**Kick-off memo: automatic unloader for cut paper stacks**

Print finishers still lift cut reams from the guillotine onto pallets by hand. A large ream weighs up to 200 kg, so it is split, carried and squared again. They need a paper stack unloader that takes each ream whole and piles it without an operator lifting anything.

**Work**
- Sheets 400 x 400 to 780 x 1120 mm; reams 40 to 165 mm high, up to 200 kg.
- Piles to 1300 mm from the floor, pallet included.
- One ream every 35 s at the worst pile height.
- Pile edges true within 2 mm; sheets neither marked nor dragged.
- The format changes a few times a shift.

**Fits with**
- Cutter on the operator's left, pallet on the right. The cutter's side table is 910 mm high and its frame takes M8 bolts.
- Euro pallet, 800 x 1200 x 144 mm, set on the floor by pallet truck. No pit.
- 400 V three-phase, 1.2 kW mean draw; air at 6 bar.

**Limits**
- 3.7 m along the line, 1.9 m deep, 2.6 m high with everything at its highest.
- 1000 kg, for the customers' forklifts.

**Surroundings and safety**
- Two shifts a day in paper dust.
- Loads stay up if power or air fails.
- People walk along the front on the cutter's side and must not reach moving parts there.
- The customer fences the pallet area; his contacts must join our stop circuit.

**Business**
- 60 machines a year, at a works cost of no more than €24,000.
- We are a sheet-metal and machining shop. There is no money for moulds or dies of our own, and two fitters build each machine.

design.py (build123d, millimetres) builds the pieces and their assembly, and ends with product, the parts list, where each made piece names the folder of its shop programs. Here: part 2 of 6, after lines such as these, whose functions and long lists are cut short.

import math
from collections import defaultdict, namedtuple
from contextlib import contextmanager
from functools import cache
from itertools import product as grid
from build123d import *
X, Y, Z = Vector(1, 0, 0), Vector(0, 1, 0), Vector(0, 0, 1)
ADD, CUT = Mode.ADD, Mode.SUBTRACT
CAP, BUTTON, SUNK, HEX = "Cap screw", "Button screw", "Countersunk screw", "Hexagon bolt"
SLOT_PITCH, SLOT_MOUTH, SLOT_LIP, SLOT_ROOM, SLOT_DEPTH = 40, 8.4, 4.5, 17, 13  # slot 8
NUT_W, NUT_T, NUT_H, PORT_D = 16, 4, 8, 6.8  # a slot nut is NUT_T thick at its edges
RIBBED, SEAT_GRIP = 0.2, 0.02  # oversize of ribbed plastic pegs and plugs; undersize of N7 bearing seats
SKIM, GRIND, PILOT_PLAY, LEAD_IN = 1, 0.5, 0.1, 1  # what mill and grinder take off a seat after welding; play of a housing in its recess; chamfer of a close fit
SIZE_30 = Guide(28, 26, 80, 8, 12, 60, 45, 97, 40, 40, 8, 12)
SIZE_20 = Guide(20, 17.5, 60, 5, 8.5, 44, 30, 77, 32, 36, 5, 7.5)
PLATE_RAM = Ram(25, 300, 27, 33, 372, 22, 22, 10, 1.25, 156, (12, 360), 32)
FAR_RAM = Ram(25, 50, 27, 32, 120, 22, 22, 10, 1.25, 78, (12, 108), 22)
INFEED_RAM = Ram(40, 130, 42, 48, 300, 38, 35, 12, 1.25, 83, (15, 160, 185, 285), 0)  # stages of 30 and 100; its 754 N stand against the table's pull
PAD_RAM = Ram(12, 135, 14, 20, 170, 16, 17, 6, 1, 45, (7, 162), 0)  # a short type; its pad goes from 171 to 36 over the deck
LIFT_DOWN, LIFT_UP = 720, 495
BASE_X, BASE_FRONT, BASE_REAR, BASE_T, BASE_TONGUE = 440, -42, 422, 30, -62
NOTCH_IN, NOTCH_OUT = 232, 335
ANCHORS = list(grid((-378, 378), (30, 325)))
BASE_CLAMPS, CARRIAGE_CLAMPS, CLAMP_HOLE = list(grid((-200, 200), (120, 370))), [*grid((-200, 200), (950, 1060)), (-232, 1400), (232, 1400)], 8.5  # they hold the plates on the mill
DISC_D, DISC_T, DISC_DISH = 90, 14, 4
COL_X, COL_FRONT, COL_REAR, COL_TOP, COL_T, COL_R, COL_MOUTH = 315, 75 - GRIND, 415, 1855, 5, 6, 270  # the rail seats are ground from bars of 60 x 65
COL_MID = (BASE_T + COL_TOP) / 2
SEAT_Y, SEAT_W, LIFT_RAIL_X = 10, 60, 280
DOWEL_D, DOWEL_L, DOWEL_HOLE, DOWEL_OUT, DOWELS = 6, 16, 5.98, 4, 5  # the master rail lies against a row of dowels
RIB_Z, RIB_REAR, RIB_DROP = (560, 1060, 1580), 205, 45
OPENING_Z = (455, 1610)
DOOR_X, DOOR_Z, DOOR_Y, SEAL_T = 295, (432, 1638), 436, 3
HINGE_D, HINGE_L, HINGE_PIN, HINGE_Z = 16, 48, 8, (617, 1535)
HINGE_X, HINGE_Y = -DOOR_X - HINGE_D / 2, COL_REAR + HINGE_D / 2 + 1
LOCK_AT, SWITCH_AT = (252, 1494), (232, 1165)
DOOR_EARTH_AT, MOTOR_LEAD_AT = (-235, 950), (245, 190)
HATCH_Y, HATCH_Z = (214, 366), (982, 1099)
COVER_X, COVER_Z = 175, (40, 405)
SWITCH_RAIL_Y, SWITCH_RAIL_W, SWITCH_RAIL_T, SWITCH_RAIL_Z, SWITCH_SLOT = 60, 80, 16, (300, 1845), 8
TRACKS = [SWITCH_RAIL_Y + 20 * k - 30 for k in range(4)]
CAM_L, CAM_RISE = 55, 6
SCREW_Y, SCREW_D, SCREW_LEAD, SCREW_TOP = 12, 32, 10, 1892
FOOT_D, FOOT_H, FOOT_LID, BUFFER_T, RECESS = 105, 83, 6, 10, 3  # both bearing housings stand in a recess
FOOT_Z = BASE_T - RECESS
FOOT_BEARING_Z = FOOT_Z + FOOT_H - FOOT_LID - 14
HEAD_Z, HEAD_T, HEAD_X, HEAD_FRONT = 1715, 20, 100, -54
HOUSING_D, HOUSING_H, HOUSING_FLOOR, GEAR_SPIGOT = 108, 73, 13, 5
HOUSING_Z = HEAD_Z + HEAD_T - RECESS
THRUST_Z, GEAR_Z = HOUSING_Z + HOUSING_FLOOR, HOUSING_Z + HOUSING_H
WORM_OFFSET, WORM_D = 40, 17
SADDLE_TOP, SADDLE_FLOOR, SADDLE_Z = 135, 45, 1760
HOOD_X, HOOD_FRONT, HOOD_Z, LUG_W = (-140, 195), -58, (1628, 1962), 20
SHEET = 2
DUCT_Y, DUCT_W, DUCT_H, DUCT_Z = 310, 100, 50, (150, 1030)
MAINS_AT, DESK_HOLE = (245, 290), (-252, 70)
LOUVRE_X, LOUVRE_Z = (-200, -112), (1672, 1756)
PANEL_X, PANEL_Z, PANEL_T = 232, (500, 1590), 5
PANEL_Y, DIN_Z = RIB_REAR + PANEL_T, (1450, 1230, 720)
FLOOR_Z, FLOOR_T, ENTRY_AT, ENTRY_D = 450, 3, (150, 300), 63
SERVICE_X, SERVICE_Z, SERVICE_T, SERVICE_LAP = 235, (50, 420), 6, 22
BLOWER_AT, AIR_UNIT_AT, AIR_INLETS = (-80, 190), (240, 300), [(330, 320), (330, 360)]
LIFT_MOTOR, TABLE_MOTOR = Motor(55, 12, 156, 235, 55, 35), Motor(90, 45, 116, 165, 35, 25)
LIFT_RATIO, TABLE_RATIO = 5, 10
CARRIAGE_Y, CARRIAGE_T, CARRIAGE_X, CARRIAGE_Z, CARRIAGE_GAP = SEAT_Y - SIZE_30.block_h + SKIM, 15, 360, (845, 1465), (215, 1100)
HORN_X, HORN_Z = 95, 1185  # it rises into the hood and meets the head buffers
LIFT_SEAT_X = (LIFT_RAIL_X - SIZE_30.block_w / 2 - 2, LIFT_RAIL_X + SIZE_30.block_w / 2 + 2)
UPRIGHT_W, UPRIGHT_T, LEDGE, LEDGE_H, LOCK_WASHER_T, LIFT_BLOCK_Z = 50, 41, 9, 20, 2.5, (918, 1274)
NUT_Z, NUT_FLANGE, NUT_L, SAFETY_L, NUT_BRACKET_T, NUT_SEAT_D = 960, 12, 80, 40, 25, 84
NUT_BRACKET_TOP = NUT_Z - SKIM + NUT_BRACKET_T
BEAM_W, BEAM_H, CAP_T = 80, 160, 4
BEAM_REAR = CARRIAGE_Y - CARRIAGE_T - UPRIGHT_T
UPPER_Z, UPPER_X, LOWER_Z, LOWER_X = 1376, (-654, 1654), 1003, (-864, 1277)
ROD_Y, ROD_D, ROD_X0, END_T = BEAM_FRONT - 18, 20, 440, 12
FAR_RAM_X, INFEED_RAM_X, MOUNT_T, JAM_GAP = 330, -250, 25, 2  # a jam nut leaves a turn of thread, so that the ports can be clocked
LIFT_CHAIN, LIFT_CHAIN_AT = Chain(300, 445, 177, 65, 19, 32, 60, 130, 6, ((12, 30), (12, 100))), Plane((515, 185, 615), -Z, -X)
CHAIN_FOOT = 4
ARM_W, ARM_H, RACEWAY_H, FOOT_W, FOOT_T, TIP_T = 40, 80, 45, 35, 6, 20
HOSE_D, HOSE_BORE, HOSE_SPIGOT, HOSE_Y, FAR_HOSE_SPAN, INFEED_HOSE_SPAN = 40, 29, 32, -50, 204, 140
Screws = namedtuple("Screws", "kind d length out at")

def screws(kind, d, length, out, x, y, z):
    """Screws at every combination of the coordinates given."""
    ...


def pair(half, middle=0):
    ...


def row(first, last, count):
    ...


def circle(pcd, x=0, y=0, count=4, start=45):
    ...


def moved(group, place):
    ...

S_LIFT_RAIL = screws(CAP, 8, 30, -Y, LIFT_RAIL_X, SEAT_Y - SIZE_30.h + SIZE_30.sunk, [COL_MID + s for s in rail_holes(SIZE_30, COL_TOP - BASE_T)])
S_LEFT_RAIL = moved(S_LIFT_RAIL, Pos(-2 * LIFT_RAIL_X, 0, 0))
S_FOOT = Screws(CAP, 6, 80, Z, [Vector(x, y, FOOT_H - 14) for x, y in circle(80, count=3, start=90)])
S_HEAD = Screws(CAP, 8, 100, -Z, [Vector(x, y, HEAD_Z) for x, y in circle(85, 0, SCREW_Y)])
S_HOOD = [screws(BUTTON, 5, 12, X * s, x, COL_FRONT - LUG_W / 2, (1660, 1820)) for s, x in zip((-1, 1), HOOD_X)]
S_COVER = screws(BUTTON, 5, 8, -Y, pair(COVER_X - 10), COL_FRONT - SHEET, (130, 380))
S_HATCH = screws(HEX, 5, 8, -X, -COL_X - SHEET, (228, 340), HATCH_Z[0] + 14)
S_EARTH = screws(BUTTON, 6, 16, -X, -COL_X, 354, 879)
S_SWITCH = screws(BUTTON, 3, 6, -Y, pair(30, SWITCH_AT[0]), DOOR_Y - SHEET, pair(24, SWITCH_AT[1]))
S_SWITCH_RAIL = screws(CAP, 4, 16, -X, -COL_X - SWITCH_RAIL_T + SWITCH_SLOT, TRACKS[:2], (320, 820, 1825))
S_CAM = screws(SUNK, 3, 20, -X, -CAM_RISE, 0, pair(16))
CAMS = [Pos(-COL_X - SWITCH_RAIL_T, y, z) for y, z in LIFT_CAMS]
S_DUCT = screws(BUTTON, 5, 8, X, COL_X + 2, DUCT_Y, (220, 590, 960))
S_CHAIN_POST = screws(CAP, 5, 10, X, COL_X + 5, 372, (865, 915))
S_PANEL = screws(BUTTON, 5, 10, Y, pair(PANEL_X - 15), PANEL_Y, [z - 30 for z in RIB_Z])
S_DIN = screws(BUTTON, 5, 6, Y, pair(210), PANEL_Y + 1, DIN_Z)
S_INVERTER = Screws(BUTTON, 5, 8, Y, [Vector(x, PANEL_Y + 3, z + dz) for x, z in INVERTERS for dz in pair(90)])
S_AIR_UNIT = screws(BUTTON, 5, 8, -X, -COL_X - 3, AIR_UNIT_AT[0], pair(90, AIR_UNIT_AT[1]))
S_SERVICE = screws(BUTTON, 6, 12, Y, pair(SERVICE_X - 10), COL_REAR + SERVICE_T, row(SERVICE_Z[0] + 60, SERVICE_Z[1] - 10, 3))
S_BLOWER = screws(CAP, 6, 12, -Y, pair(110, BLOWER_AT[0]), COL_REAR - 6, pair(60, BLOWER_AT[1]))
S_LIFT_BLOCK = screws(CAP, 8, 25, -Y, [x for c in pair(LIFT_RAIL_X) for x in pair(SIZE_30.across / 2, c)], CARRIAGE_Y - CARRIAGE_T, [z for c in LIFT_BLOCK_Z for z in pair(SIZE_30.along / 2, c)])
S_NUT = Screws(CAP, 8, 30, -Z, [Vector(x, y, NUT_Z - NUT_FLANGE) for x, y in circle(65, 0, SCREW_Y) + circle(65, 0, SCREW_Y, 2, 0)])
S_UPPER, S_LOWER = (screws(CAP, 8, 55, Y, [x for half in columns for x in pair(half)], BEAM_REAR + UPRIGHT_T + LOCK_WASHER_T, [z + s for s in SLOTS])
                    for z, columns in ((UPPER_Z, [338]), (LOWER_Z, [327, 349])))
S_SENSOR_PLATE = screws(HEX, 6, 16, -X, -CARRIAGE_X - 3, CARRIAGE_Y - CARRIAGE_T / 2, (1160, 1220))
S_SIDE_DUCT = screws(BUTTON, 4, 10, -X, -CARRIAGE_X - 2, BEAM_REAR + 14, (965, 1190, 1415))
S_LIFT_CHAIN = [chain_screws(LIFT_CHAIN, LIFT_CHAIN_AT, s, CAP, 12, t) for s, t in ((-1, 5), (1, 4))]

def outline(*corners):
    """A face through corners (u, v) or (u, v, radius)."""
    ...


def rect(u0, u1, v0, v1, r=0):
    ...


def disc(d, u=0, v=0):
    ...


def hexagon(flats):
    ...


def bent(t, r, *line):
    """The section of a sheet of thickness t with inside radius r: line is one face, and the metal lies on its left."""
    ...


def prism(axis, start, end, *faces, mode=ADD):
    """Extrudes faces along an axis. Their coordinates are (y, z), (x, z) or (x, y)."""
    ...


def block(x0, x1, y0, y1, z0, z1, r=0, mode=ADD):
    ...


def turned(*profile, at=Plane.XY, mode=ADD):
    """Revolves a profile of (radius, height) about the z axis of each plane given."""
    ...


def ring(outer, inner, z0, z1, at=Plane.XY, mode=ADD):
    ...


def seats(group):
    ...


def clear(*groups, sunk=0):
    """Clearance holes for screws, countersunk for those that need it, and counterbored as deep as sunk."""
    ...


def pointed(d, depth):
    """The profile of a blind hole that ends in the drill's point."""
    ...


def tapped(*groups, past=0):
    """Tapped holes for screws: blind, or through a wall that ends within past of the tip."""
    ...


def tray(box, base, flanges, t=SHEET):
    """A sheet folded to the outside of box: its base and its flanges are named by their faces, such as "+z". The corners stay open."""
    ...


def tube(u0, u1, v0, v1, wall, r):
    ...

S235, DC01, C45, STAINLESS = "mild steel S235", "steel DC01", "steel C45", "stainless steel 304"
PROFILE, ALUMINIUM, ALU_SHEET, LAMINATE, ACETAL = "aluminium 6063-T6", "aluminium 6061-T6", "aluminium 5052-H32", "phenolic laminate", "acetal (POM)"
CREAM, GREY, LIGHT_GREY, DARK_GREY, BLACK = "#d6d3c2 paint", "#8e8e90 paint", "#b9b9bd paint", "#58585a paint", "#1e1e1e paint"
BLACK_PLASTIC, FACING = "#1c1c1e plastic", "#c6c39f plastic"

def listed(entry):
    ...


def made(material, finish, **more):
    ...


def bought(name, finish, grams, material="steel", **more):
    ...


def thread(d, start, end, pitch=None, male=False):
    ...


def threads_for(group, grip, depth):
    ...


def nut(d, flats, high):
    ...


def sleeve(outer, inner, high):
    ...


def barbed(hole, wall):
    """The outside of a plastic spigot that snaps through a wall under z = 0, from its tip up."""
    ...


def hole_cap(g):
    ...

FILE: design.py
@bought("hole cap for a profile rail of size 20", "#d8d8d0 plastic", 0.2, "acetal (POM)")
def make_rail_cap():
    return hole_cap(SIZE_20)


@bought("hole cap for a profile rail of size 30", "#a5a59c plastic", 0.5, "acetal (POM)")
def make_lift_rail_cap():
    return hole_cap(SIZE_30)


# Cylinders: the shoulder is at z = 0, the rod points to -z and the fittings to -y.
CUSHION, PISTON_T = 14, 12


def barrel(c):
    tube_r, cap, end = c.tube / 2, c.cap / 2, min(24, c.length / 10 + 4, c.bore)
    with BuildPart() as p:
        turned((0, -c.nose_l), (c.nose / 2, -c.nose_l), (c.nose / 2, 0), (cap, 0), (cap, end), (tube_r, end + 2), (tube_r, c.length - end - 2), (cap, c.length - end), (cap, c.length), (0, c.length))
        if c.eye:
            prism("z", c.length, c.length + c.eye, (disc(26) & rect(-8, 8, -14, 14)).face())
            prism("x", -8, 8, disc(8, 0, c.length + c.eye - 12), mode=CUT)
        prism("y", 0, -cap - 14, *(disc(min(11, c.bore - 4), 0, z) for z in c.ports))  # one-way flow controls
        ring(c.bore, 0, CUSHION, CUSHION + c.stroke + PISTON_T, mode=CUT)
        ring(c.rod + 0.06, 0, -c.nose_l, CUSHION, mode=CUT)
    return p.part


def piston(c):
    with BuildPart() as p:
        ring(c.rod, 0, -c.reach, CUSHION + c.stroke)
        ring(c.bore - 0.08, 0, CUSHION + c.stroke, CUSHION + c.stroke + PISTON_T)
    return p.part


def ram_name(c, more=""):
    return f"double-acting round air cylinder, bore {c.bore}, stroke {c.stroke}, rod lengthened to {c.reach}, 6 bar{more}"


def nose(c):
    return [thread(c.nose, (0, 0, 0), (0, 0, -c.nose_l), 1.5, True)]


def rod_end(c, length):
    return [thread(c.rod, (0, 0, length - c.reach), (0, 0, -c.reach), c.pitch, True)]


ELBOW_Y, ELBOW_L = -25, 22


@bought(ram_name(PLATE_RAM), "stainless steel", 480, threads=nose(PLATE_RAM))
def make_plate_cylinder():
    with BuildPart() as p:
        add(barrel(PLATE_RAM))
        for z, way in zip(PLATE_RAM.ports, (1, -1)):
            prism("z", z, z + way * ELBOW_L, disc(9, 0, ELBOW_Y))  # elbow fittings
            prism("y", -30, -37, disc(5, 0, z))  # their throttle screws
    return p.part


@bought(ram_name(PLATE_RAM), "chrome", 300, threads=rod_end(PLATE_RAM, 34))
def make_plate_piston():
    return piston(PLATE_RAM)


def reed_switch(c, wide, tip=10):
    """It clips on the tube from +y."""
    r = c.tube / 2
    with BuildPart() as p:
        prism("z", -wide / 2, wide / 2, disc(c.tube + 0.58 * wide), rect(-0.58 * wide, 0.58 * wide, 0, r + wide + 1.5))
        prism("z", -18, tip, rect(-0.4 * wide, 0.4 * wide, r + 1.5, r + wide + 1.5))
        prism("z", -20, 20, disc(c.tube), rect(*pair(r - 0.7), -c.tube, 0), mode=CUT)
    return p.part


@bought("reed switch 24 V with clip", BLACK_PLASTIC, 12, "plastic")
def make_reed_switch():
    return reed_switch(PLATE_RAM, 12)


SADDLE_R, STRAP_Z = 4.8, -11  # the infeed cylinder's switches are strapped to its tube by their round tails


@bought("reed switch 24 V with saddle for bore 40", BLACK_PLASTIC, 12, "plastic")
def make_infeed_reed_switch():
    r = INFEED_RAM.tube / 2
    with BuildPart() as p:
        prism("z", -6, 10, rect(*pair(SADDLE_R), 0, r + 13.5))
        prism("z", -18, -6, disc(2 * SADDLE_R, 0, (r - SADDLE_R) * math.sqrt(2)))
        prism("z", -18, 10, disc(INFEED_RAM.tube), mode=CUT)
    return p.part


@bought("cable tie 4.8 x 200", "#ecece4 plastic", 1.2, "PA6")
def make_switch_strap():
    def loop(t):
        r = INFEED_RAM.tube / 2 + t
        b = r / math.sqrt(2)
        return disc(2 * r), outline((0, 0), (b, b), (0, 2 * b, SADDLE_R + t), (-b, b))

    with BuildPart() as p:
        prism("z", *pair(2.4, STRAP_Z), *loop(1.2))
        block(INFEED_RAM.tube / 2, INFEED_RAM.tube / 2 + 5, -4, 4, *pair(3.5, STRAP_Z))
        prism("z", *pair(4, STRAP_Z), *loop(0), mode=CUT)
    return p.part


@bought("reed switch 24 V with clip for bore 12", BLACK_PLASTIC, 6, "plastic")
def make_pad_reed_switch():
    return reed_switch(PAD_RAM, 7, tip=4)


@bought("cable tie 3.6 x 140", "#ecece4 plastic", 0.6, "PA6")
def make_cable_tie():
    """Round a plate cylinder, with its tube on one side and its switch's lead on the other."""
    r = PLATE_RAM.tube / 2

    def loop(t):
        a = (r + t) * math.sqrt(2)
        return outline((a, 0, r + t), (0, a, 2.2 + t), (-a, 0, r + t), (0, -a, 2.2 + t))

    with BuildPart() as p:
        prism("z", -1.8, 1.8, loop(1))
        block(r, r + 4, -3, 3, -2.5, 2.5)
        prism("z", -3, 3, loop(0), mode=CUT)
    return p.part


@bought(ram_name(FAR_RAM), "stainless steel", 260, threads=nose(FAR_RAM))
def make_far_cylinder():
    return barrel(FAR_RAM)


@bought(ram_name(FAR_RAM), "chrome", 100, threads=rod_end(FAR_RAM, 22))
def make_far_piston():
    return piston(FAR_RAM)


@bought(ram_name(INFEED_RAM, ", four positions"), "stainless steel", 1250, threads=nose(INFEED_RAM))
def make_infeed_cylinder():
    return barrel(INFEED_RAM)


@bought(ram_name(INFEED_RAM, ", four positions"), "chrome", 300, threads=rod_end(INFEED_RAM, 30))
def make_infeed_piston():
    return piston(INFEED_RAM)


@bought(ram_name(PAD_RAM), "stainless steel", 95, threads=nose(PAD_RAM))
def make_pad_cylinder():
    return barrel(PAD_RAM)


@bought(ram_name(PAD_RAM), "chrome", 45, threads=rod_end(PAD_RAM, 16))
def make_pad_piston():
    return piston(PAD_RAM)


COUPLING_L = ROD_X0 - FAR_RAM_X - FAR_RAM.reach + 14


def coupling(d):
    with BuildPart() as p:
        prism("z", 0, 18, hexagon(d + 7))
        ring(2.3 * d, 0, 18, COUPLING_L)
        ring(d, 0, COUPLING_L, COUPLING_L + 15)
        ring(d, 0, 0, 16, mode=CUT)
    return p.part


def coupling_threads(d):
    return [thread(d, (0, 0, 0), (0, 0, 16), 1.25), thread(d, (0, 0, COUPLING_L), (0, 0, COUPLING_L + 15), 1.25, True)]


@bought("self-aligning rod coupling M10 x 1.25", "zinc steel", 95, threads=coupling_threads(FAR_RAM.rod))
def make_rod_coupling():
    return coupling(FAR_RAM.rod)


@bought("self-aligning rod coupling M12 x 1.25", "zinc steel", 140, threads=coupling_threads(INFEED_RAM.rod))
def make_infeed_coupling():
    return coupling(INFEED_RAM.rod)


# Geared brake motors: the output is the z axis, the flange lies on z = 0, and the motor points to +y.
GEAR_W, GEAR_H, WHEEL_D, OUTPUT_D, SHIELD, HUB_FLOAT = 108, 32, 2 * WORM_OFFSET - WORM_D - 1, 34, 14, 0.4
LIFT_DRIVE = f"worm gearbox {LIFT_RATIO}:1 with brake motor 400 V 0.75 kW 2800 rpm, spring brake 10 Nm and encoder"
TABLE_DRIVE = f"worm gearbox {TABLE_RATIO}:1 with brake motor 400 V 0.25 kW 1400 rpm, spring brake 4 Nm and encoder"


def motor_axis(m):
    """Along the motor, from the face of the gear case."""
    return Plane((WORM_OFFSET, GEAR_W / 2 + 12, m.high), X, Y)


def gear_case(m, spigot):
    w, axis = GEAR_W / 2, motor_axis(m)
    with BuildPart() as p:
        ring(GEAR_W, 0, 0, 10 if m.neck > 20 else m.high - GEAR_H)
        ring(70, 0, 0, m.high)
        block(-w + 4, w, -w, w, m.high - GEAR_H, m.high + GEAR_H - 8, 12)
        prism("z", m.high, m.high + GEAR_H + 14, outline(*circle(84, count=8, start=22.5)))
        turned((0, 0), (m.d / 2 - 8, 0), (m.d / 2 - 8, -8), (30, -20), (24, -30), (24, -GEAR_W - 20), (20, -GEAR_W - 24), (0, -GEAR_W - 24), at=axis)
        ring(WHEEL_D + 3, 0, m.high - 13, m.high + 13, mode=CUT)
        ring(spigot, 0, -GEAR_SPIGOT, 0)
        ring(OUTPUT_D + 0.06, 0, -GEAR_SPIGOT, m.high + GEAR_H + 14 * (m.neck < 20), mode=CUT)
        ring(WORM_D + 0.06, 0, -GEAR_W - 10, 0, at=axis, mode=CUT)
    return p.part


def worm_wheel(m):
    with BuildPart() as p:
        ring(OUTPUT_D, 0, HUB_FLOAT, m.high + GEAR_H - HUB_FLOAT)
        turned((0, m.high - 12), (WHEEL_D / 2 - 3, m.high - 12), (WHEEL_D / 2, m.high - 8), (WHEEL_D / 2, m.high + 8), (WHEEL_D / 2 - 3, m.high + 12), (0, m.high + 12))
    return p.part


def motor_frame(m, terminal_box):
    r, axis = m.d / 2, motor_axis(m)
    with BuildPart() as p:
        turned((0, 0), (r - 8, 0), (r - 8, SHIELD), (r - 12, SHIELD), (r - 12, m.frame - SHIELD), (r - 4, m.frame - SHIELD), (r - 4, m.frame), (0, m.frame), at=axis)
        add([axis * Rot(0, 0, 15 * k) * Solid.make_box(14, 3, m.frame - 4 * SHIELD, Plane((r - 14, -1.5, 2 * SHIELD))) for k in range(24)])
        terminal_box()
        ring(m.d - 32, 0, SHIELD, m.frame - SHIELD, at=axis, mode=CUT)
        ring(WORM_D + 0.06, 0, 0, m.frame, at=axis, mode=CUT)
    return p.part


def stator(m):
    r, bore, end = m.d / 2 - 16, 0.23 * m.d, 0.27 * m.frame
    with BuildPart() as p:
        half = [(bore + 3, end - 25), (r - 5, end - 25), (r - 5, end), (r, end)]
        turned(*half, *((u, m.frame - v) for u, v in half[::-1]), (bore + 3, m.frame - end), (bore, m.frame - end), (bore, end), (bore + 3, end), at=motor_axis(m))
    return p.part


def rotor(m):
    with BuildPart() as p:
        ring(WORM_D, 0, -GEAR_W - 9, m.frame + m.brake + m.encoder - 5, at=motor_axis(m))
        ring(0.46 * m.d - 1, 0, 0.27 * m.frame, 0.73 * m.frame, at=motor_axis(m))
        ring(0.55 * m.d, 0, m.frame + 1, m.frame + 8, at=motor_axis(m))  # brake disc
    return p.part


def brake(m):
    with BuildPart() as p:
        ring(0.7 * m.d, WORM_D + 4, m.frame, m.frame + m.brake, at=motor_axis(m))
        ring(0.55 * m.d + 3, 0, m.frame, m.frame + 8.3, at=motor_axis(m), mode=CUT)
    return p.part


def encoder(m):
    with BuildPart() as p:
        ring(58, 0, m.frame + m.brake, m.frame + m.brake + m.encoder, at=motor_axis(m))
        ring(WORM_D + 0.1, 0, m.frame, m.frame + m.brake + m.encoder - 4, at=motor_axis(m), mode=CUT)
    return p.part


def cowl(m):
    r, end, axis = m.d / 2, m.frame + m.brake + m.encoder + 28, motor_axis(m)
    with BuildPart() as p:
        turned((r - 4, m.frame - SHIELD), (r - 2, m.frame - SHIELD), (r - 2, end, 22), (0, end), (0, end - 2), (r - 4, end - 2, 20), at=axis)
        vents = [(u, v) for u, v in grid(range(-48, 49, 12), repeat=2) if math.hypot(u, v) < r - 30]
        add([axis * Solid.make_box(8, 8, 4, Plane((u - 4, v - 4, end - 3))) for u, v in vents], mode=CUT)
    return p.part


# Energy chains bend round the origin of their plane, and both strands run to -x, the fixed one at -y. A link runs from its first pin along x.
def chain_pins(c, travel=0):
    """The pins as complex numbers, when the moving end has gone by travel."""
    def way(s):
        a = min(max(s, 0), math.pi * c.radius) / c.radius
        return complex(bend + c.radius * math.sin(a) - abs(s - a * c.radius), -c.radius * math.cos(a))

    bend = travel / 2
    for _ in range(12):
        along = [c.end - c.fixed - bend]
        for _ in range(c.links):
            s = along[-1] + c.pitch
            for _ in range(6):
                s += c.pitch - abs(way(s) - way(along[-1]))
            along.append(s)
        pins = [way(s) for s in along]
        bend += (c.end - c.moving + travel - pins[-1].real) / 2
    return pins


def chain_headings(c, travel=0):
    pins = chain_pins(c, travel)
    return [math.degrees(math.atan2(abs((b - a).imag), (b - a).real)) for a, b in zip(pins, pins[1:])]


def cheeks(c, x0, x1, inset, *bores):
    r, wall = c.high / 2 - 0.3 * bool(inset), c.high / 12
    for z in (inset, c.wide - wall - inset):
        prism("z", z, z + wall, outline((x0, -r, r * (x0 > -r - 1)), (x1, -r, r), (x1, r, r), (x0, r, r * (x0 > -r - 1))))
    if bores:
        prism("z", 0, c.wide, *(disc(c.high / 3 + 0.2, x) for x in bores), mode=CUT)


def chain_link(c, inner):
    h, wall = c.high / 2 - 0.3 * inner, c.high / 12
    inset = (wall + 0.2) * inner
    with BuildPart() as p:
        cheeks(c, -h, c.pitch + h, inset, *(() if inner else (0, c.pitch)))
        prism("z", inset, c.wide - inset, *(rect(0.36 * c.pitch, 0.64 * c.pitch, *sorted((s * (h - 0.6), s * (h - c.high / 9)))) for s in (-1, 1)))
        for z in (0, c.wide - inset) if inner else ():
            prism("z", z, z + inset, disc(c.high / 3), disc(c.high / 3, c.pitch))
    return p.part


def end_screws(c):
    at = {(a - c.end, z) for a, across in c.holes for z in (across, c.wide - across)}
    return Screws(CAP, c.screw, round(CHAIN_FOOT + c.high / 9), -Y, [Vector(x, -c.high / 2 - CHAIN_FOOT, z) for x, z in sorted(at)])


def chain_end(c):
    h, holes = c.high / 2, end_screws(c)
    with BuildPart() as p:
        cheeks(c, -c.end - 4, h, 0, 0)
        prism("x", -c.end - 4, -2, outline((-h, 0), (-h - CHAIN_FOOT, 0, 3), (-h - CHAIN_FOOT, c.wide, 3), (-h, c.wide)))
        block(-c.end - 4, -2, -h, holes.length - h - CHAIN_FOOT, c.high / 5, c.wide - c.high / 5)
        ring(c.screw, 0, -holes.length, 0, at=seats(holes), mode=CUT)
    return p.part


def chain_part(c, grams, **more):
    return bought(f"energy chain {c.high} x {c.wide}, pitch {c.pitch}, end brackets with threaded inserts and tie combs", BLACK_PLASTIC, grams, "PA6-GF30", **more)


def end_threads(c):
    return threads_for(end_screws(c), 0, end_screws(c).length)


def hose(span, front, rear, walls, drop=0):
    """A corrugated arch over the origin with a push-in fitting at each foot; the rear foot stands higher by drop."""
    r, cuff = span / 2, 38
    arc = math.pi * r

    def section(s, d):
        a = min(max(s, 0), arc) / r
        return Wire.make_circle(d / 2, Plane((0, -r * math.cos(a), front + r * math.sin(a) + min(s, 0) - max(s - arc, 0)), X, (0, math.sin(a), math.cos(a))))

    start, end = cuff - 4 - front, arc + rear - cuff + 4
    along = row(start, end, 2 * round((end - start) / 10) + 1)
    with BuildPart() as p:
        outer = Solid.make_loft([section(s, HOSE_D - 6 * (1 - k % 2)) for k, s in enumerate(along)], ruled=True)
        add(outer - Solid.make_loft([section(s, HOSE_BORE + 1) for s in (start - 1, *along[2:-1:4], end + 1)], ruled=True))
        for foot, wall in zip(((0, -r, 0), (0, r, drop)), walls):
            turned((HOSE_BORE / 2, -wall - 3), *barbed(HOSE_SPIGOT, wall), (23, 0), (23, 10), (21.5, 12), (21.5, cuff), (HOSE_BORE / 2, cuff), at=Plane(foot))
    return p.part


def wiring_duct(wide, high, length, group):
    """The floor lies on x = 0 and the duct runs up from z = 0."""
    w = wide / 2
    side = [(0, w), (high - 6, w), (high - 6, w - 2), (high - 4, w - 2), (high - 3, w - 1.1), (high - 1.5, w - 2), (high - 1.5, w - 3.5), (high - 8, w - 3.5), (high - 8, w - 2), (2, w - 2)]
    with BuildPart() as p:
        prism("z", 0, length, outline(*side, *((u, -v) for u, v in side[::-1])))
        prism("y", -w, w, *(rect(7, high - 9, z, z + 5) for z in row(8, 8 + 12.5 * ((length - 20) // 12.5), int((length - 20) // 12.5) + 1)), mode=CUT)
        clear(group)
    return p.part


def duct_lid(wide, high, length):
    w = wide / 2
    side = [(high, w), (high - 5.8, w), (high - 5.8, w - 1.2), (high - 4.2, w - 1.7), (high - 3.2, w - 1), (high - 1.5, w - 1)]
    with BuildPart() as p:
        prism("z", 0, length, outline(*side, *((u, -v) for u, v in side[::-1])))
    return p.part


def rail_device(wide, high, deep, face):
    """A cabinet unit that clips on a 35 mm top-hat rail; the rail's back lies on y = 0."""
    with BuildPart() as p:
        block(-wide / 2, wide / 2, 3, 0.7 * deep, -high / 2, high / 2)
        block(-wide / 2, wide / 2, 0.7 * deep, deep, -face / 2, face / 2)
        catch = [(3, 17.7), (6.4, 16.9), (6.4, 17.5), (7.5, 17.5)]
        prism("x", -wide / 2, wide / 2, outline(*catch, *((y, -z) for y, z in catch[::-1])), mode=CUT)
        poles = [rect(x - 2, x + 2, z - 2, z + 2) for x in row(6 - wide / 2, wide / 2 - 6, max(2, int(wide // 12))) for z in pair(high / 2 - 7)]
        prism("y", 0.7 * deep - 3, 0.7 * deep, *poles, mode=CUT)
    return p.part


# ---------------------------------------------------------------- column
FOOT_AT = Pos(0, SCREW_Y, FOOT_Z)
FOOT_OVER = Pos(0, 0, FOOT_H) * Rot(0, 180, 0)  # the foot housing is built as it is turned, mouth up
SADDLE_LINE = [(WORM_OFFSET - SADDLE_TOP, COL_TOP), (WORM_OFFSET - SADDLE_FLOOR, SADDLE_Z), (WORM_OFFSET + SADDLE_FLOOR, SADDLE_Z), (WORM_OFFSET + SADDLE_TOP, COL_TOP)]
INSIDE_X, INSIDE_FRONT, INSIDE_REAR = COL_X - COL_T, COL_FRONT + COL_T, COL_REAR - COL_T
BUFFER_AT = [(x, CARRIAGE_Y - 6) for x in pair(65)]
BUFFER_L = HEAD_Z - HORN_Z - LIFT_UP


def corner_reliefs(*ys):
    return [outline((s * INSIDE_X, y), (s * (INSIDE_X - 8), y), (s * INSIDE_X, y + dy)) for s in (-1, 1) for y, dy in ys]


@made(S235, CREAM)
def make_base_plate():
    half = [(70, BASE_TONGUE, 60), (110, BASE_TONGUE + 8, 60), (NOTCH_IN, BASE_TONGUE + 8, 20), (NOTCH_IN, SEAT_Y - 2, 8), (NOTCH_OUT, SEAT_Y - 2, 8), (NOTCH_OUT, BASE_FRONT, 10), (BASE_X, BASE_FRONT, 20), (BASE_X, BASE_REAR, 20)]
    with BuildPart() as p:
        prism("z", 0, BASE_T, outline(*half, *((-x, y, r) for x, y, r in half[::-1])))
        prism("z", 0, BASE_T, *(disc(22, x, y) for x, y in ANCHORS), *(disc(CLAMP_HOLE, x, y) for x, y in BASE_CLAMPS), mode=CUT)
        prism("z", FOOT_Z, BASE_T, disc(FOOT_D, 0, SCREW_Y), mode=CUT)
        tapped(moved(S_FOOT, FOOT_AT))
    return p.part


@made(S235, CREAM)
def make_anchor_disc():
    with BuildPart() as p:
        turned((9, 0), (DISC_D / 2, 0), (DISC_D / 2, DISC_T - 3), (DISC_D / 2 - 3, DISC_T), (24, DISC_T), (24, DISC_T - DISC_DISH), (9, DISC_T - DISC_DISH))
    return p.part


@made(S235, CREAM)
def make_column_shell():
    with BuildPart() as p:
        prism("z", BASE_T, COL_TOP, bent(COL_T, COL_R, (-COL_MOUTH, COL_REAR), (-COL_X, COL_REAR), (-COL_X, COL_FRONT), (COL_X, COL_FRONT), (COL_X, COL_REAR), (COL_MOUTH, COL_REAR)))
        prism("y", COL_FRONT, INSIDE_FRONT, outline(*SADDLE_LINE), rect(25 - COVER_X, COVER_X - 25, 150, COVER_Z[1] - 25, 10), mode=CUT)
        prism("x", -COL_X, -INSIDE_X, rect(HATCH_Y[0] + 15, HATCH_Y[1] - 15, HATCH_Z[0] + 30, HATCH_Z[1] - 12, 6), *(disc(6.6, y, z) for y, z in ((335, 818), (303, 679), (336, 619))), mode=CUT)
        prism("x", INSIDE_X, COL_X, outline((DUCT_Y - 48, BASE_T), (DUCT_Y + 45, BASE_T), (DUCT_Y + 45, DUCT_Z[0], 8), (DUCT_Y - 48, DUCT_Z[0], 8)), mode=CUT)
        prism("x", -COL_X, -INSIDE_X, *(disc(14, y, z) for y, z in AIR_INLETS), mode=CUT)
        tapped(S_COVER, S_HATCH, S_EARTH, S_DUCT, S_CHAIN_POST, S_AIR_UNIT, past=5)
    return p.part


DOWEL_SEATS = [Plane((LIFT_RAIL_X + (SIZE_30.w + DOWEL_D) / 2, SEAT_Y, z), X, -Y) for z in row(*pair(800, COL_MID), DOWELS)]


def rail_seat(side, *groups):
    with BuildPart() as p:
        block(*sorted((side * COL_X, side * (COL_X - SEAT_W))), SEAT_Y, COL_FRONT, BASE_T, COL_TOP)
        if side > 0:
            turned(*pointed(DOWEL_HOLE, DOWEL_L - DOWEL_OUT + 2), at=DOWEL_SEATS, mode=CUT)
        tapped(*groups)
    return p.part


@made(S235, CREAM)
def make_left_rail_seat():
    return rail_seat(-1, S_LEFT_RAIL, S_SWITCH_RAIL)


@made(S235, CREAM)
def make_right_rail_seat():
    return rail_seat(1, S_LIFT_RAIL)


@listed({"bought": f"ISO2338 {DOWEL_D}x{DOWEL_L}"})
def make_rail_dowel():
    return sleeve(DOWEL_D, 0, DOWEL_L)


@made(S235, CREAM)
def make_column_rib():
    with BuildPart() as p:
        prism("x", -INSIDE_X, INSIDE_X, bent(COL_T, COL_R, (RIB_REAR, -RIB_DROP), (RIB_REAR, 0), (INSIDE_FRONT, 0)))
        prism("z", -COL_T, 0, *corner_reliefs((INSIDE_FRONT, 8)), mode=CUT)
        tapped(moved(S_PANEL, Pos(0, 0, -RIB_Z[0])), past=5)
    return p.part


@made(S235, CREAM)
def make_upper_rear_wall():
    with BuildPart() as p:
        prism("y", INSIDE_REAR, COL_REAR, outline((COL_MOUTH, COL_TOP), (COL_MOUTH, OPENING_Z[1]), (-COL_MOUTH, OPENING_Z[1]), (-COL_MOUTH, COL_TOP), *SADDLE_LINE))
        prism("y", INSIDE_REAR, COL_REAR, *(rect(*LOUVRE_X, z - 3, z + 3, 3) for z in row(*LOUVRE_Z, 7)), mode=CUT)
    return p.part


@bought("self-adhesive filter mat G3, 115 x 115 x 10", "#e4e4e0 plastic", 4, "foam")
def make_filter_mat():
    with BuildPart() as p:
        prism("y", INSIDE_REAR - 10, INSIDE_REAR, rect(*pair(57.5, sum(LOUVRE_X) / 2), *pair(57.5, sum(LOUVRE_Z) / 2)))
    return p.part


@made(S235, CREAM)
def make_lower_rear_wall():
    with BuildPart() as p:
        block(-COL_MOUTH, COL_MOUTH, INSIDE_REAR, COL_REAR, BASE_T, OPENING_Z[0])
        prism("y", INSIDE_REAR, COL_REAR, rect(*pair(SERVICE_X - SERVICE_LAP), SERVICE_Z[0] + SERVICE_LAP, SERVICE_Z[1] - SERVICE_LAP, 10), disc(20.5, *DESK_HOLE), mode=CUT)  # for the blower and the guard's cable
        tapped(S_SERVICE, past=1)
    return p.part


@made(S235, CREAM)
def make_service_panel():  # carries the blower, and lets its air in
    with BuildPart() as p:
        prism("y", COL_REAR, COL_REAR + SERVICE_T, rect(-SERVICE_X, SERVICE_X, *SERVICE_Z, 5))
        prism("y", COL_REAR, COL_REAR + SERVICE_T, *(rect(70, 190, z - 3.5, z + 3.5, 3.5) for z in row(220, 360, 10)), mode=CUT)
        clear(S_SERVICE)
        tapped(S_BLOWER, past=1)
    return p.part


@made(S235, CREAM)
def make_cabinet_floor():
    with BuildPart() as p:
        block(-INSIDE_X, INSIDE_X, INSIDE_FRONT, INSIDE_REAR, FLOOR_Z - FLOOR_T, FLOOR_Z)
        prism("z", FLOOR_Z - FLOOR_T, FLOOR_Z, *corner_reliefs((INSIDE_FRONT, 8), (INSIDE_REAR, -8)), disc(ENTRY_D, *ENTRY_AT), mode=CUT)
    return p.part


@made(S235, CREAM)
def make_motor_saddle():
    with BuildPart() as p:
        prism("y", INSIDE_FRONT, INSIDE_REAR, bent(3, 3, (INSIDE_X, COL_TOP), *SADDLE_LINE[::-1], (-INSIDE_X, COL_TOP)))
        prism("z", COL_TOP - 3, COL_TOP, *corner_reliefs((INSIDE_FRONT, 8), (INSIDE_REAR, -8)), disc(20.5, *MAINS_AT), disc(40, *MOTOR_LEAD_AT), mode=CUT)
    return p.part


@bought("cable gland M20 x 1.5", "#9a9a9a plastic", 14, "plastic", threads=[thread(20, (0, 0, 0), (0, 0, -12), 1.5, True)])
def make_gland():
    with BuildPart() as p:
        ring(20, 0, -12, 22)
        prism("z", 0, 5, hexagon(24))
        prism("z", 10, 22, hexagon(24))
        ring(13, 0, -12, 22, mode=CUT)
    return p.part


@bought("lock nut M20 x 1.5 for a cable gland", "#9a9a9a plastic", 2, "plastic", threads=[thread(20, (0, 0, 0), (0, 0, 5), 1.5)])
def make_gland_nut():
    return nut(20, 26, 5)


@made(S235, CREAM)
def make_head_plate():
    slot = SCREW_D / 2 + 2
    with BuildPart() as p:
        prism("z", HEAD_Z, HEAD_Z + HEAD_T, outline((-HEAD_X, COL_FRONT), (-HEAD_X, HEAD_FRONT, 8), (-slot, HEAD_FRONT), (-slot, SCREW_Y + slot, slot), (slot, SCREW_Y + slot, slot), (slot, HEAD_FRONT), (HEAD_X, HEAD_FRONT, 8), (HEAD_X, COL_FRONT)))
        prism("z", HEAD_Z, HEAD_Z + HEAD_T, *(disc(8, x, y) for x, y in BUFFER_AT), mode=CUT)
        prism("z", HOUSING_Z, HEAD_Z + HEAD_T, disc(HOUSING_D, 0, SCREW_Y), mode=CUT)
        clear(S_HEAD)
    return p.part


@made(S235, CREAM)
def make_gusset():
    with BuildPart() as p:
        prism("x", -5, 5, outline((0, 0), (0, -80), (-12, -80), (-90, -12), (-90, 0)))
    return p.part


@made(S235, CREAM)
def make_hood_lug():
    with BuildPart() as p:
        block(-LUG_W / 2, LUG_W / 2, COL_FRONT - LUG_W, COL_FRONT, 1640, 1840)
        prism("x", -LUG_W / 2, LUG_W / 2, *(disc(S_HOOD[0].d, q.Y, q.Z) for q in S_HOOD[0].at), mode=CUT)
    return p.part


@made(DC01, "#e4e1d4 paint")
def make_hood():
    with BuildPart() as p:
        tray((HOOD_X, (HOOD_FRONT, COL_FRONT), HOOD_Z), "-y", ("-x", "+x", "+z"))
        clear(*S_HOOD)
    return p.part


@made(DC01, CREAM)
def make_front_cover():
    with BuildPart() as p:
        prism("y", COL_FRONT - SHEET, COL_FRONT, rect(-COVER_X, COVER_X, *COVER_Z, 3))
        clear(S_COVER)
    return p.part


@made(DC01, CREAM)
def make_hatch():
    with BuildPart() as p:
        prism("x", -COL_X - SHEET, -COL_X, rect(*HATCH_Y, *HATCH_Z, 3))
        clear(S_HATCH)
    return p.part


@made(DC01, CREAM)
def make_door():  # the corners, which the maker welds shut, are left open
    with BuildPart() as p:
        tray((pair(DOOR_X), (COL_REAR + SEAL_T, DOOR_Y), DOOR_Z), "+y", ("-x", "+x", "-z", "+z"))
        prism("y", DOOR_Y - SHEET, DOOR_Y, disc(22.5, *LOCK_AT), rect(*pair(25.5, SWITCH_AT[0]), *pair(30.5, SWITCH_AT[1]), 3), mode=CUT)
        clear(S_SWITCH)
    return p.part


@bought("self-adhesive EPDM foam door seal 9 x 4.5", "black rubber", 25, "foam")
def make_door_seal():
    with BuildPart() as p:
        prism("y", COL_REAR, COL_REAR + 1.5 * SEAL_T, tube(-DOOR_X, DOOR_X, *DOOR_Z, 9, 0))  # the door presses in a third
    return p.part

HINGE = f"weld-on lift-off hinge {HINGE_D} x {2 * HINGE_L}"


@bought(HINGE, CREAM, 85)
def make_hinge_pin():
    r, pin = HINGE_D / 2, HINGE_PIN / 2 - 0.1
    with BuildPart() as p:
        turned((0, -HINGE_L), (r, -HINGE_L), (r, 0), (pin, 0), (pin, 21), (pin - 1, 22), (0, 22))
        block(-r, r - 0.5, COL_REAR - HINGE_Y, 0, -HINGE_L, 0)
    return p.part


@bought(HINGE, CREAM, 70)
def make_hinge_socket():
    r = HINGE_D / 2
    with BuildPart() as p:
        prism("z", 0, HINGE_L, disc(HINGE_D), rect(0, r, -4, 6))
        ring(HINGE_PIN, 0, 0, 26, mode=CUT)
    return p.part


@bought("weld stud M6 x 16 for an earth lead", "copper", 4, threads=[thread(6, (0, 0, 1), (0, 0, 16), male=True)])
def make_earth_stud():
    with BuildPart() as p:
        turned((0, 0), (3.8, 0), (3.8, 1), (3, 1), (3, 16), (0, 16))
    return p.part


@listed({"bought": "ISO4032 M6"})
def make_earth_nut():
    return nut(6, 10, 5.2)


LOCK_REACH = DOOR_Y - INSIDE_REAR


@bought("cabinet screw lock M8, 5 mm double bit", "chrome", 40, threads=[thread(8, (0, 0, 4 - LOCK_REACH), (0, 0, -LOCK_REACH - 12), male=True)])
def make_door_lock():
    with BuildPart() as p:
        turned((0, -14), (11, -14), (11, 0), (14, 0), (14, 3.5), (12.5, 5), (0, 5))
        ring(8, 0, -LOCK_REACH - 12, 0)
        ring(14, 5, -6, 5, mode=CUT)
    return p.part


@made(S235, CREAM)
def make_lock_tab():
    x, z = LOCK_AT
    with BuildPart() as p:
        prism("y", INSIDE_REAR - 8, INSIDE_REAR, rect(x - 16, COL_MOUTH + 25, z - 16, z + 16, 3))
        prism("y", INSIDE_REAR - 8, INSIDE_REAR, disc(8, x, z), mode=CUT)
    return p.part


SWITCH_ON = Plane((SWITCH_AT[0], DOOR_Y, SWITCH_AT[1]), X, Y).location
S_SWITCH_PLATE = moved(S_SWITCH, SWITCH_ON.inverse())


@bought("main switch, three poles, 400 V 16 A, with lockable rotary handle", BLACK_PLASTIC, 230, "plastic", threads=threads_for(S_SWITCH_PLATE, SHEET, 5))
def make_main_switch():
    with BuildPart() as p:
        block(-34, 34, -34, 34, 0, 6, 5)
        turned((0, 0), (30, 0), (30, 14.5), (28.5, 16), (0, 16))
        block(-7, 7, -32, 32, 16, 34, 3)
        block(-25, 25, -30, 30, -62, 0, 3)  # contact block
        ring(3, 0, -SHEET - 5, -SHEET, at=seats(S_SWITCH_PLATE), mode=CUT)
    return p.part


def switch_rail_section():
    flanks = [pair(SLOT_MOUTH / 2, y) for y in TRACKS]
    mouths = [c for a, b in flanks for c in ((-SWITCH_RAIL_T, a), (SWITCH_SLOT - SWITCH_RAIL_T, a), (SWITCH_SLOT - SWITCH_RAIL_T, b), (-SWITCH_RAIL_T, b))]
    y0, y1 = pair(SWITCH_RAIL_W / 2, SWITCH_RAIL_Y)
    return Pos(-COL_X, 0) * outline((0, y0), (-SWITCH_RAIL_T, y0), *mouths, (-SWITCH_RAIL_T, y1), (0, y1))


@made(PROFILE, "aluminium")
def make_switch_rail():
    with BuildPart() as p:
        prism("z", *SWITCH_RAIL_Z, switch_rail_section())
        clear(S_SWITCH_RAIL)
        tapped(*(moved(S_CAM, at) for at in CAMS), past=4)
    return p.part


@made(S235, "zinc steel")
def make_switch_cam():
    """Its back lies in a slot of the switch rail."""
    with BuildPart() as p:
        block(-CAM_RISE, SWITCH_SLOT, -4, 4, -CAM_L / 2, CAM_L / 2)
        clear(S_CAM)
    return p.part


@made(S235, CREAM)
def make_foot_housing():
    """Its lid bears the buffer ring; the 6204 goes in from the mouth."""
    outer, r, seat = (FOOT_D - PILOT_PLAY) / 2, (47 - SEAT_GRIP) / 2, FOOT_LID + 15
    with BuildPart() as p:
        turned((17, 0), (outer - 2, 0), (outer, 2), (outer, FOOT_H - 0.5), (outer - 0.5, FOOT_H), (25, FOOT_H), (25, seat + 1.5), (r, seat), (r, FOOT_LID), (17, FOOT_LID))
        clear(moved(S_FOOT, FOOT_OVER), sunk=14)
    return p.part


@listed({"bought": "BEARING 6204"})
def make_foot_outer_ring():
    return sleeve(47, 28.7, 14)


@listed({"bought": "BEARING 6204"})
def make_foot_inner_ring():
    return sleeve(28.6, 20, 14)


@bought("polyurethane buffer ring 62 x 36 x 10", "black rubber", 24, "rubber")
def make_foot_buffer():
    return sleeve(62, 36, BUFFER_T)


@made(C45, "blackened steel")
def make_thrust_housing():
    outer, r = (HOUSING_D - PILOT_PLAY) / 2, (52 - SEAT_GRIP) / 2
    with BuildPart() as p:
        turned((21, 0), (outer - 0.5, 0), (outer, 0.5), (outer, HOUSING_H - 1), (outer - 1, HOUSING_H), (r + 1, HOUSING_H), (r, HOUSING_H - 1), (r, HOUSING_FLOOR), (21, HOUSING_FLOOR))  # seat of two 7205, and of the gear's spigot
        clear(moved(S_HEAD, Pos(0, -SCREW_Y, -HOUSING_Z)))
    return p.part


THRUST = "angular contact ball bearing 7205 B, matched pair, 25 x 52 x 30"


@bought(THRUST, "steel", 170)
def make_thrust_outer_ring():
    return sleeve(52, 36.1, 30)


@bought(THRUST, "steel", 90)
def make_thrust_inner_ring():
    return sleeve(36, 25, 30)


@made(S235, "blackened steel")
def make_thrust_spacer():  # holds the outer rings down, under the gear's spigot
    with BuildPart() as p:
        ring(51.8, 45, 0, HOUSING_H - HOUSING_FLOOR - 30 - GEAR_SPIGOT)
    return p.part


@bought("self-locking shaft nut GUK 5, M25 x 1.5", "zinc steel", 40, threads=[thread(25, (0, 0, 0), (0, 0, 10.5), 1.5)])
def make_lock_nut():  # tightened from above with a pin socket of 45
    with BuildPart() as p:
        ring(35, 25, 0, 1)
        ring(38, 25, 1, 7)
        ring(33, 25, 7, 10.5)
        prism("z", 1, 7, *(Rot(0, 0, 90 * k) * rect(17, 20, -2.5, 2.5) for k in range(4)), mode=CUT)
    return p.part


BALL_SCREW, KEY_Z = f"ball screw {SCREW_D} x {SCREW_LEAD} with flanged nut and safety nut", GEAR_Z + 8


@bought(BALL_SCREW, "#4a4844 steel", 10400, threads=[thread(25, (0, 0, THRUST_Z + 29), (0, 0, THRUST_Z + 45), 1.5, True), thread(8, (0, 0, SCREW_TOP), (0, 0, SCREW_TOP - 20))])
def make_ball_screw():
    r, start, end = SCREW_D / 2, FOOT_BEARING_Z + 32, HEAD_Z - 20
    grooves = [c for z in range(start + 4, end - SCREW_LEAD, SCREW_LEAD) for c in ((r, z), (r - 2.5, z + 3), (r, z + 6))]  # drawn as rings
    with BuildPart() as p:
        turned((0, FOOT_BEARING_Z - 4), (9, FOOT_BEARING_Z - 4), (10, FOOT_BEARING_Z - 3), (10, FOOT_BEARING_Z + 17), (13, FOOT_BEARING_Z + 17), (13, start), (r, start), *grooves,
               (r, THRUST_Z), (12.5, THRUST_Z), (12.5, THRUST_Z + 45), (11.5, THRUST_Z + 45), (11.5, GEAR_Z), (10, GEAR_Z), (10, SCREW_TOP - 1), (9, SCREW_TOP), (0, SCREW_TOP))
        ring(8, 0, SCREW_TOP - 20, SCREW_TOP, mode=CUT)
        prism("x", 6.5, 11, rect(-3, 3, KEY_Z, KEY_Z + 56, 3), mode=CUT)
    return p.part


@bought("shaft end washer 8.4 x 28 x 3", "blackened steel", 13)
def make_end_washer():  # the worm wheel floats 0.4 each way between it and the shoulder, so that only the 7205 pair locates the screw
    return sleeve(28, 8.4, 3)


@bought(BALL_SCREW, "steel", 900, threads=[thread(42, (0, 0, -NUT_L), (0, 0, 14 - NUT_L), 1.5)])
def make_ball_nut():  # flange to DIN 69051; it is tightened at the foot of the stroke, where the screw centres it
    with BuildPart() as p:
        prism("z", -NUT_FLANGE, 0, ((disc(80) & rect(-40, 40, -31, 31)) - disc(SCREW_D + 0.1)).face())
        ring(50, SCREW_D + 0.1, -NUT_L, 0)
        ring(42, 0, -NUT_L, 14 - NUT_L, mode=CUT)
        clear(moved(S_NUT, Pos(0, -SCREW_Y, -NUT_Z)))
    return p.part


@bought(BALL_SCREW, "bronze", 440, "bronze", threads=[thread(42, (0, 0, SAFETY_L), (0, 0, SAFETY_L + 12), 1.5, True)])
def make_safety_nut():
    with BuildPart() as p:
        ring(50, SCREW_D + 0.4, 0, SAFETY_L)
        ring(42, SCREW_D + 0.4, SAFETY_L, SAFETY_L + 12)
    return p.part


@bought(f"polyurethane buffer 30 x {BUFFER_L}, 90 Shore A, with stud M8", "black rubber", 40, "rubber", threads=[thread(8, (0, 0, 0), (0, 0, 16), male=True)])
def make_head_buffer():
    with BuildPart() as p:
        ring(30, 0, -BUFFER_L, 0)
        ring(8, 0, 0, 16)
    return p.part


LIFT_DRIVE_AT = Pos(0, SCREW_Y, GEAR_Z)
S_GEAR_FLANGE = moved(S_HEAD, LIFT_DRIVE_AT.inverse())


@bought(LIFT_DRIVE, CREAM, 4200, "aluminium", threads=threads_for(S_GEAR_FLANGE, GEAR_Z - HEAD_Z, 14))
def make_lift_gear_case():
    with BuildPart() as p:
        add(gear_case(LIFT_MOTOR, 52 - SEAT_GRIP - 0.03))
        ring(8, 0, HEAD_Z - GEAR_Z - 14, 0, at=seats(S_GEAR_FLANGE), mode=CUT)
    return p.part


@bought(LIFT_DRIVE, "bronze", 900, "bronze")
def make_lift_worm_wheel():
    with BuildPart() as p:
        add(worm_wheel(LIFT_MOTOR))
        prism("z", 0, 100, disc(20.02), rect(0, 12.8, -3.01, 3.01), mode=CUT)
    return p.part


@bought(LIFT_DRIVE, "#cfcdc4 paint", 4300, "aluminium")
def make_lift_motor():
    def terminal_box():
        top = 2010 - GEAR_Z
        block(-5, 85, 125, 235, LIFT_MOTOR.high + 55, top - 55, 8)
        block(-18, 98, 112, 258, top - 58, top - 12, 10)
        block(-21, 101, 109, 261, top - 12, top, 12)
        prism("x", -22, -15, disc(28, 145, top - 36), disc(28, 182, top - 36), disc(17, 212, top - 33))
        prism("x", -9, 0, disc(24, 148, top - 73), disc(24, 184, top - 73))
    return motor_frame(LIFT_MOTOR, terminal_box)


@bought(LIFT_DRIVE, "copper", 5600)
def make_lift_stator():
    return stator(LIFT_MOTOR)


@bought(LIFT_DRIVE, "steel", 3700)
def make_lift_rotor():
    return rotor(LIFT_MOTOR)


@bought(LIFT_DRIVE, "blackened steel", 2200)
def make_lift_brake():
    return brake(LIFT_MOTOR)


@bought(LIFT_DRIVE, BLACK_PLASTIC, 280, "aluminium")
def make_lift_encoder():
    return encoder(LIFT_MOTOR)


@bought(LIFT_DRIVE, CREAM, 650)
def make_lift_cowl():
    return cowl(LIFT_MOTOR)


DUCT_AT, COLUMN_DUCT = Pos(COL_X, DUCT_Y, DUCT_Z[0]), f"slotted wiring duct {DUCT_W} x {DUCT_H}"


@bought(COLUMN_DUCT, "#b5a47c plastic", 620, "PVC")
def make_column_duct():
    return wiring_duct(DUCT_W, DUCT_H, DUCT_Z[1] - DUCT_Z[0], moved(S_DUCT, DUCT_AT.inverse()))


@bought(f"lid for wiring duct {DUCT_W}", "#b5a47c plastic", 210, "PVC")
def make_column_duct_lid():
    return duct_lid(DUCT_W, DUCT_H, DUCT_Z[1] - DUCT_Z[0])


@made(S235, CREAM)
def make_chain_post():
    y = S_LIFT_CHAIN[0].at[0].Y
    with BuildPart() as p:
        prism("z", 850, 930, bent(5, 5, (520, y), (COL_X, y), (COL_X, DUCT_Y + DUCT_W / 2 + 1)))
        clear(S_CHAIN_POST, S_LIFT_CHAIN[0])
    return p.part


@chain_part(LIFT_CHAIN, 135)
def make_lift_inner_link():
    return chain_link(LIFT_CHAIN, True)


@chain_part(LIFT_CHAIN, 130)
def make_lift_outer_link():
    return chain_link(LIFT_CHAIN, False)


@chain_part(LIFT_CHAIN, 115, threads=end_threads(LIFT_CHAIN))
def make_lift_chain_end():
    return chain_end(LIFT_CHAIN)


# The cabinet inside the column
@made(S235, "zinc steel")
def make_mounting_plate():
    with BuildPart() as p:
        prism("y", RIB_REAR, PANEL_Y, rect(-PANEL_X, PANEL_X, *PANEL_Z, 5))
        clear(S_PANEL)
        tapped(S_DIN, S_INVERTER, past=3)
    return p.part


@bought("top-hat rail EN 60715, 35 x 7.5, 440 long", "zinc steel", 150)
def make_hat_rail():
    half = [(0, 13.5), (6.5, 13.5), (6.5, 17.5), (7.5, 17.5), (7.5, 12.5), (1, 12.5)]
    with BuildPart() as p:
        prism("x", -220, 220, outline(*half, *((y, -z) for y, z in half[::-1])))
        clear(moved(S_DIN, Pos(0, -PANEL_Y, -DIN_Z[0])))
    return p.part


@bought("circuit breaker, three poles, 400 V 4 A", "#e6e6e0 plastic", 340, "plastic")
def make_breaker():
    return rail_device(54, 85, 75, 45)


@bought("power supply 400 V to 24 V 5 A", "aluminium", 750, "aluminium")
def make_power_supply():
    return rail_device(60, 125, 125, 80)


@bought("contactor 400 V 9 A, coil 24 V, with mirror contact", "#44474c plastic", 480, "plastic")
def make_contactor():
    return rail_device(45, 78, 92, 45)


@bought("programmable controller 24 V, 32 inputs, 16 outputs, 2 counters", "#4d5a63 plastic", 650, "plastic")
def make_controller():
    return rail_device(200, 100, 80, 60)


@bought("safety relay 24 V, two channels, manual reset", "#e3c21c plastic", 210, "plastic")
def make_safety_relay():
    return rail_device(23, 100, 115, 60)


@bought("terminal row 400 V 24 A, 48 poles with earth terminals", "#a5a5a0 plastic", 520, "plastic")
def make_terminal_row():
    return rail_device(300, 60, 50, 24)


def wall_unit(wide, deep):
    block(-wide / 2, wide / 2, 0, 3, -100, 100)
    block(-wide / 2, wide / 2, 3, deep, -78, 78, 3)
    clear(screws(BUTTON, 5, 8, Y, 0, 3, pair(90)))


@bought("frequency inverter 400 V 0.75 kW 2.3 A, with brake output, safe torque off, chopper and 200 W footprint resistor", "#2c2f33 plastic", 2300, "plastic")
def make_lift_inverter():
    with BuildPart() as p:
        wall_unit(85, 170)
        prism("z", -78, 78, *(rect(x - 2, x + 2, 6, 45) for x in row(-32, 32, 9)), mode=CUT)
    return p.part


@bought("frequency inverter 400 V 0.37 kW 1.3 A, with brake output and safe torque off", "#2c2f33 plastic", 1100, "plastic")
def make_table_inverter():
    with BuildPart() as p:
        wall_unit(70, 130)
        prism("z", -78, 78, *(rect(x - 2, x + 2, 6, 35) for x in row(-24, 24, 7)), mode=CUT)
    return p.part


@bought("filter regulator G1/4, 6 bar, with dump valve 24 V and pressure switch", "#8c9296 paint", 900, "aluminium")
def make_air_unit():
    with BuildPart() as p:
        wall_unit(110, 12)
        block(-52, 52, 12, 66, -5, 45, 4)
        prism("z", -75, 76, disc(40, -25, 38))
        prism("y", 66, 80, disc(36, 25, 20))
    return p.part


BLOWER_ON = Plane((BLOWER_AT[0], COL_REAR, BLOWER_AT[1]), X, -Y).location
BLOWER_OUT, BLOWER_IN, RELIEF_AT = Vector(135, -10, 60), Plane((100, 50, 70), Y, X), Plane((112, -28, 60), X, -Y)
G_HALF, G_ONE = (21, 1.814), (33.2, 2.309)  # pipe threads


def port(at, size, deep, male=False):
    return thread(size[0], at.origin, at.offset(-deep).origin, size[1], male)


@bought("side-channel blower 400 V 0.25 kW, 1300 l/min, 110 mbar, with thermal cut-out", "aluminium", 8500, "aluminium", threads=[port(BLOWER_IN, G_ONE, 14), port(RELIEF_AT, G_HALF, 10)])
def make_blower():
    axis = Plane((0, 0, 110), Y, X)
    with BuildPart() as p:
        block(-125, 125, -75, 75, 0, 6, 8)
        block(-80, 80, -40, 40, 6, 70)
        turned((0, -95), (58, -95, 10), (58, 40), (95, 40, 20), (95, 92, 20), (0, 92), at=axis)
        prism("x", 60, BLOWER_OUT.X, disc(25, BLOWER_OUT.Y, BLOWER_OUT.Z))
        ring(42, 0, -40, 0, at=BLOWER_IN)
        ring(28, 0, -18, 0, at=RELIEF_AT)
        block(-40, 25, -55, 20, 135, 185, 5)  # terminal box
        ring(G_ONE[0], 0, -14, 0, at=BLOWER_IN, mode=CUT)
        ring(G_HALF[0], 0, -10, 0, at=RELIEF_AT, mode=CUT)
        clear(moved(S_BLOWER, BLOWER_ON.inverse()))
    return p.part


@bought("intake filter G1 with paper cartridge, 1500 l/min", BLACK, 350, threads=[port(Plane.XY, G_ONE, 12, True)])
def make_intake_filter():
    with BuildPart() as p:
        turned((0, -12), (G_ONE[0] / 2, -12), (G_ONE[0] / 2, 0), (21, 0), (21, 12), (40, 12, 4), (40, 90, 8), (0, 90))
    return p.part


@bought("relief valve G1/2, opens at 90 mbar", "brass", 120, "brass", threads=[port(Plane.XY, G_HALF, 9, True)])
def make_relief_valve():
    with BuildPart() as p:
        turned((0, -9), (G_HALF[0] / 2, -9), (G_HALF[0] / 2, 0), (13, 0), (13, 45, 3), (0, 45))
        prism("z", 0, 8, hexagon(27))
    return p.part


# ---------------------------------------------------------------- lift
@made(S235, GREY)
def make_carriage_plate():
    (gap, floor), (z0, z1) = CARRIAGE_GAP, CARRIAGE_Z
    half = [(HORN_X, HORN_Z, 5), (HORN_X, floor, 20), (gap, floor, 20), (gap, z1, 5), (CARRIAGE_X, z1), (CARRIAGE_X, z0), (gap, z0, 10), (gap - 30, z0 + 30, 10)]
    with BuildPart() as p:
        prism("y", CARRIAGE_Y - CARRIAGE_T, CARRIAGE_Y, outline(*half, *((-c[0], *c[1:]) for c in half[::-1])))
        prism("y", CARRIAGE_Y - SKIM, CARRIAGE_Y, *(rect(*sorted(s * x for x in LIFT_SEAT_X), z0, z1) for s in (-1, 1)), mode=CUT)  # the blocks' seats
        prism("y", CARRIAGE_Y - CARRIAGE_T, CARRIAGE_Y, *(disc(15, q.X, q.Z) for q in S_UPPER.at + S_LOWER.at), mode=CUT)  # the beams' screw heads lie in these
        prism("y", CARRIAGE_Y - CARRIAGE_T, CARRIAGE_Y, *(disc(CLAMP_HOLE, x, z) for x, z in CARRIAGE_CLAMPS), mode=CUT)
        clear(S_LIFT_BLOCK)
        tapped(S_SENSOR_PLATE)
    return p.part


LEDGES = [(CARRIAGE_Z[0], LOWER_Z - BEAM_H / 2), (UPPER_Z - BEAM_H / 2 - LEDGE_H, UPPER_Z - BEAM_H / 2)]


def upright(side, *groups):
    with BuildPart() as p:
        xs = sorted((side * CARRIAGE_X, side * (CARRIAGE_X - UPRIGHT_W)))
        block(*xs, BEAM_REAR, BEAM_REAR + UPRIGHT_T, *CARRIAGE_Z)
        prism("x", *xs, *(rect(BEAM_REAR - LEDGE, BEAM_REAR, *zs) for zs in LEDGES))  # the beams stand on these
        clear(S_UPPER, S_LOWER)
        tapped(*groups)
    return p.part


@made(S235, GREY)
def make_left_upright():
    return upright(-1, S_SIDE_DUCT)


@made(S235, GREY)
def make_right_upright():
    return upright(1)


@made(S235, GREY)
def make_nut_bracket():
    with BuildPart() as p:
        prism("z", NUT_Z - SKIM, NUT_BRACKET_TOP, outline((-70, CARRIAGE_Y), (70, CARRIAGE_Y), (70, 62, 10), (-70, 62, 10)))
        prism("z", NUT_Z - SKIM, NUT_Z, disc(NUT_SEAT_D, 0, SCREW_Y), mode=CUT)
        prism("z", NUT_Z, NUT_BRACKET_TOP, disc(SCREW_D + 6, 0, SCREW_Y), mode=CUT)
        tapped(S_NUT, past=10)
    return p.part


@made(S235, GREY)
def make_nut_gusset():
    with BuildPart() as p:
        prism("x", -5, 5, outline((0, 0), (85, 0), (85, 12), (12, 130), (0, 130)))
    return p.part


def slotted_section(wide, high, voids):
    """A profile with a slot 8 every 40 on each face, and a screw port behind each. The slots' floors slope at 45 degrees, which leaves webs of 3.8 to the corners."""
    slot = [(-SLOT_MOUTH / 2, 0), (-SLOT_MOUTH / 2, SLOT_LIP), (-SLOT_ROOM / 2, SLOT_LIP), (-SLOT_ROOM / 2, SLOT_LIP + NUT_T + 0.3), (-4.3, SLOT_DEPTH)]
    slot += [(-u, v) for u, v in slot[::-1]]
    centres = [[SLOT_PITCH * (k + 0.5) - size / 2 for k in range(size // SLOT_PITCH)] for size in (wide, high)]
    corners = []
    for k in range(4):
        along, off = (wide, high) if k % 2 == 0 else (high, wide)
        edge = [(c + u, v - off / 2, 0) for c in centres[k % 2] for u, v in slot] + [(along / 2, -off / 2, 3)]
        corners += [(*tuple(Vector(u, v).rotate(Axis.Z, 90 * k))[:2], r) for u, v, r in edge]
    ports = [disc(PORT_D, u, v) for u, v in grid(*centres)]
    return Face(outline(*corners).outer_wire(), [f.outer_wire() for f in (*ports, *voids)])


def beam_section():
    cross = [(36, 8), (27, 8), (21, 12), (13, 12), (13, 18)]
    cross = [*cross, *((-u, v) for u, v in cross[::-1])]
    voids = [Pos(0, z) * outline(*cross, *((-u, -v) for u, v in cross)) for z in (-SLOT_PITCH, 0, SLOT_PITCH)]
    return slotted_section(BEAM_W, BEAM_H, [*voids, *(rect(-8, 8, z - 7, z + 7) for z in pair(69))])


def arm_section():
    quarter = [(16, 7.5), (9.5, 7.5), (5, 12)]
    half = [*quarter, *((-u, v) for u, v in quarter[::-1])]
    return slotted_section(ARM_W, ARM_H, [outline(*half, *((-u, -v) for u, v in half))])
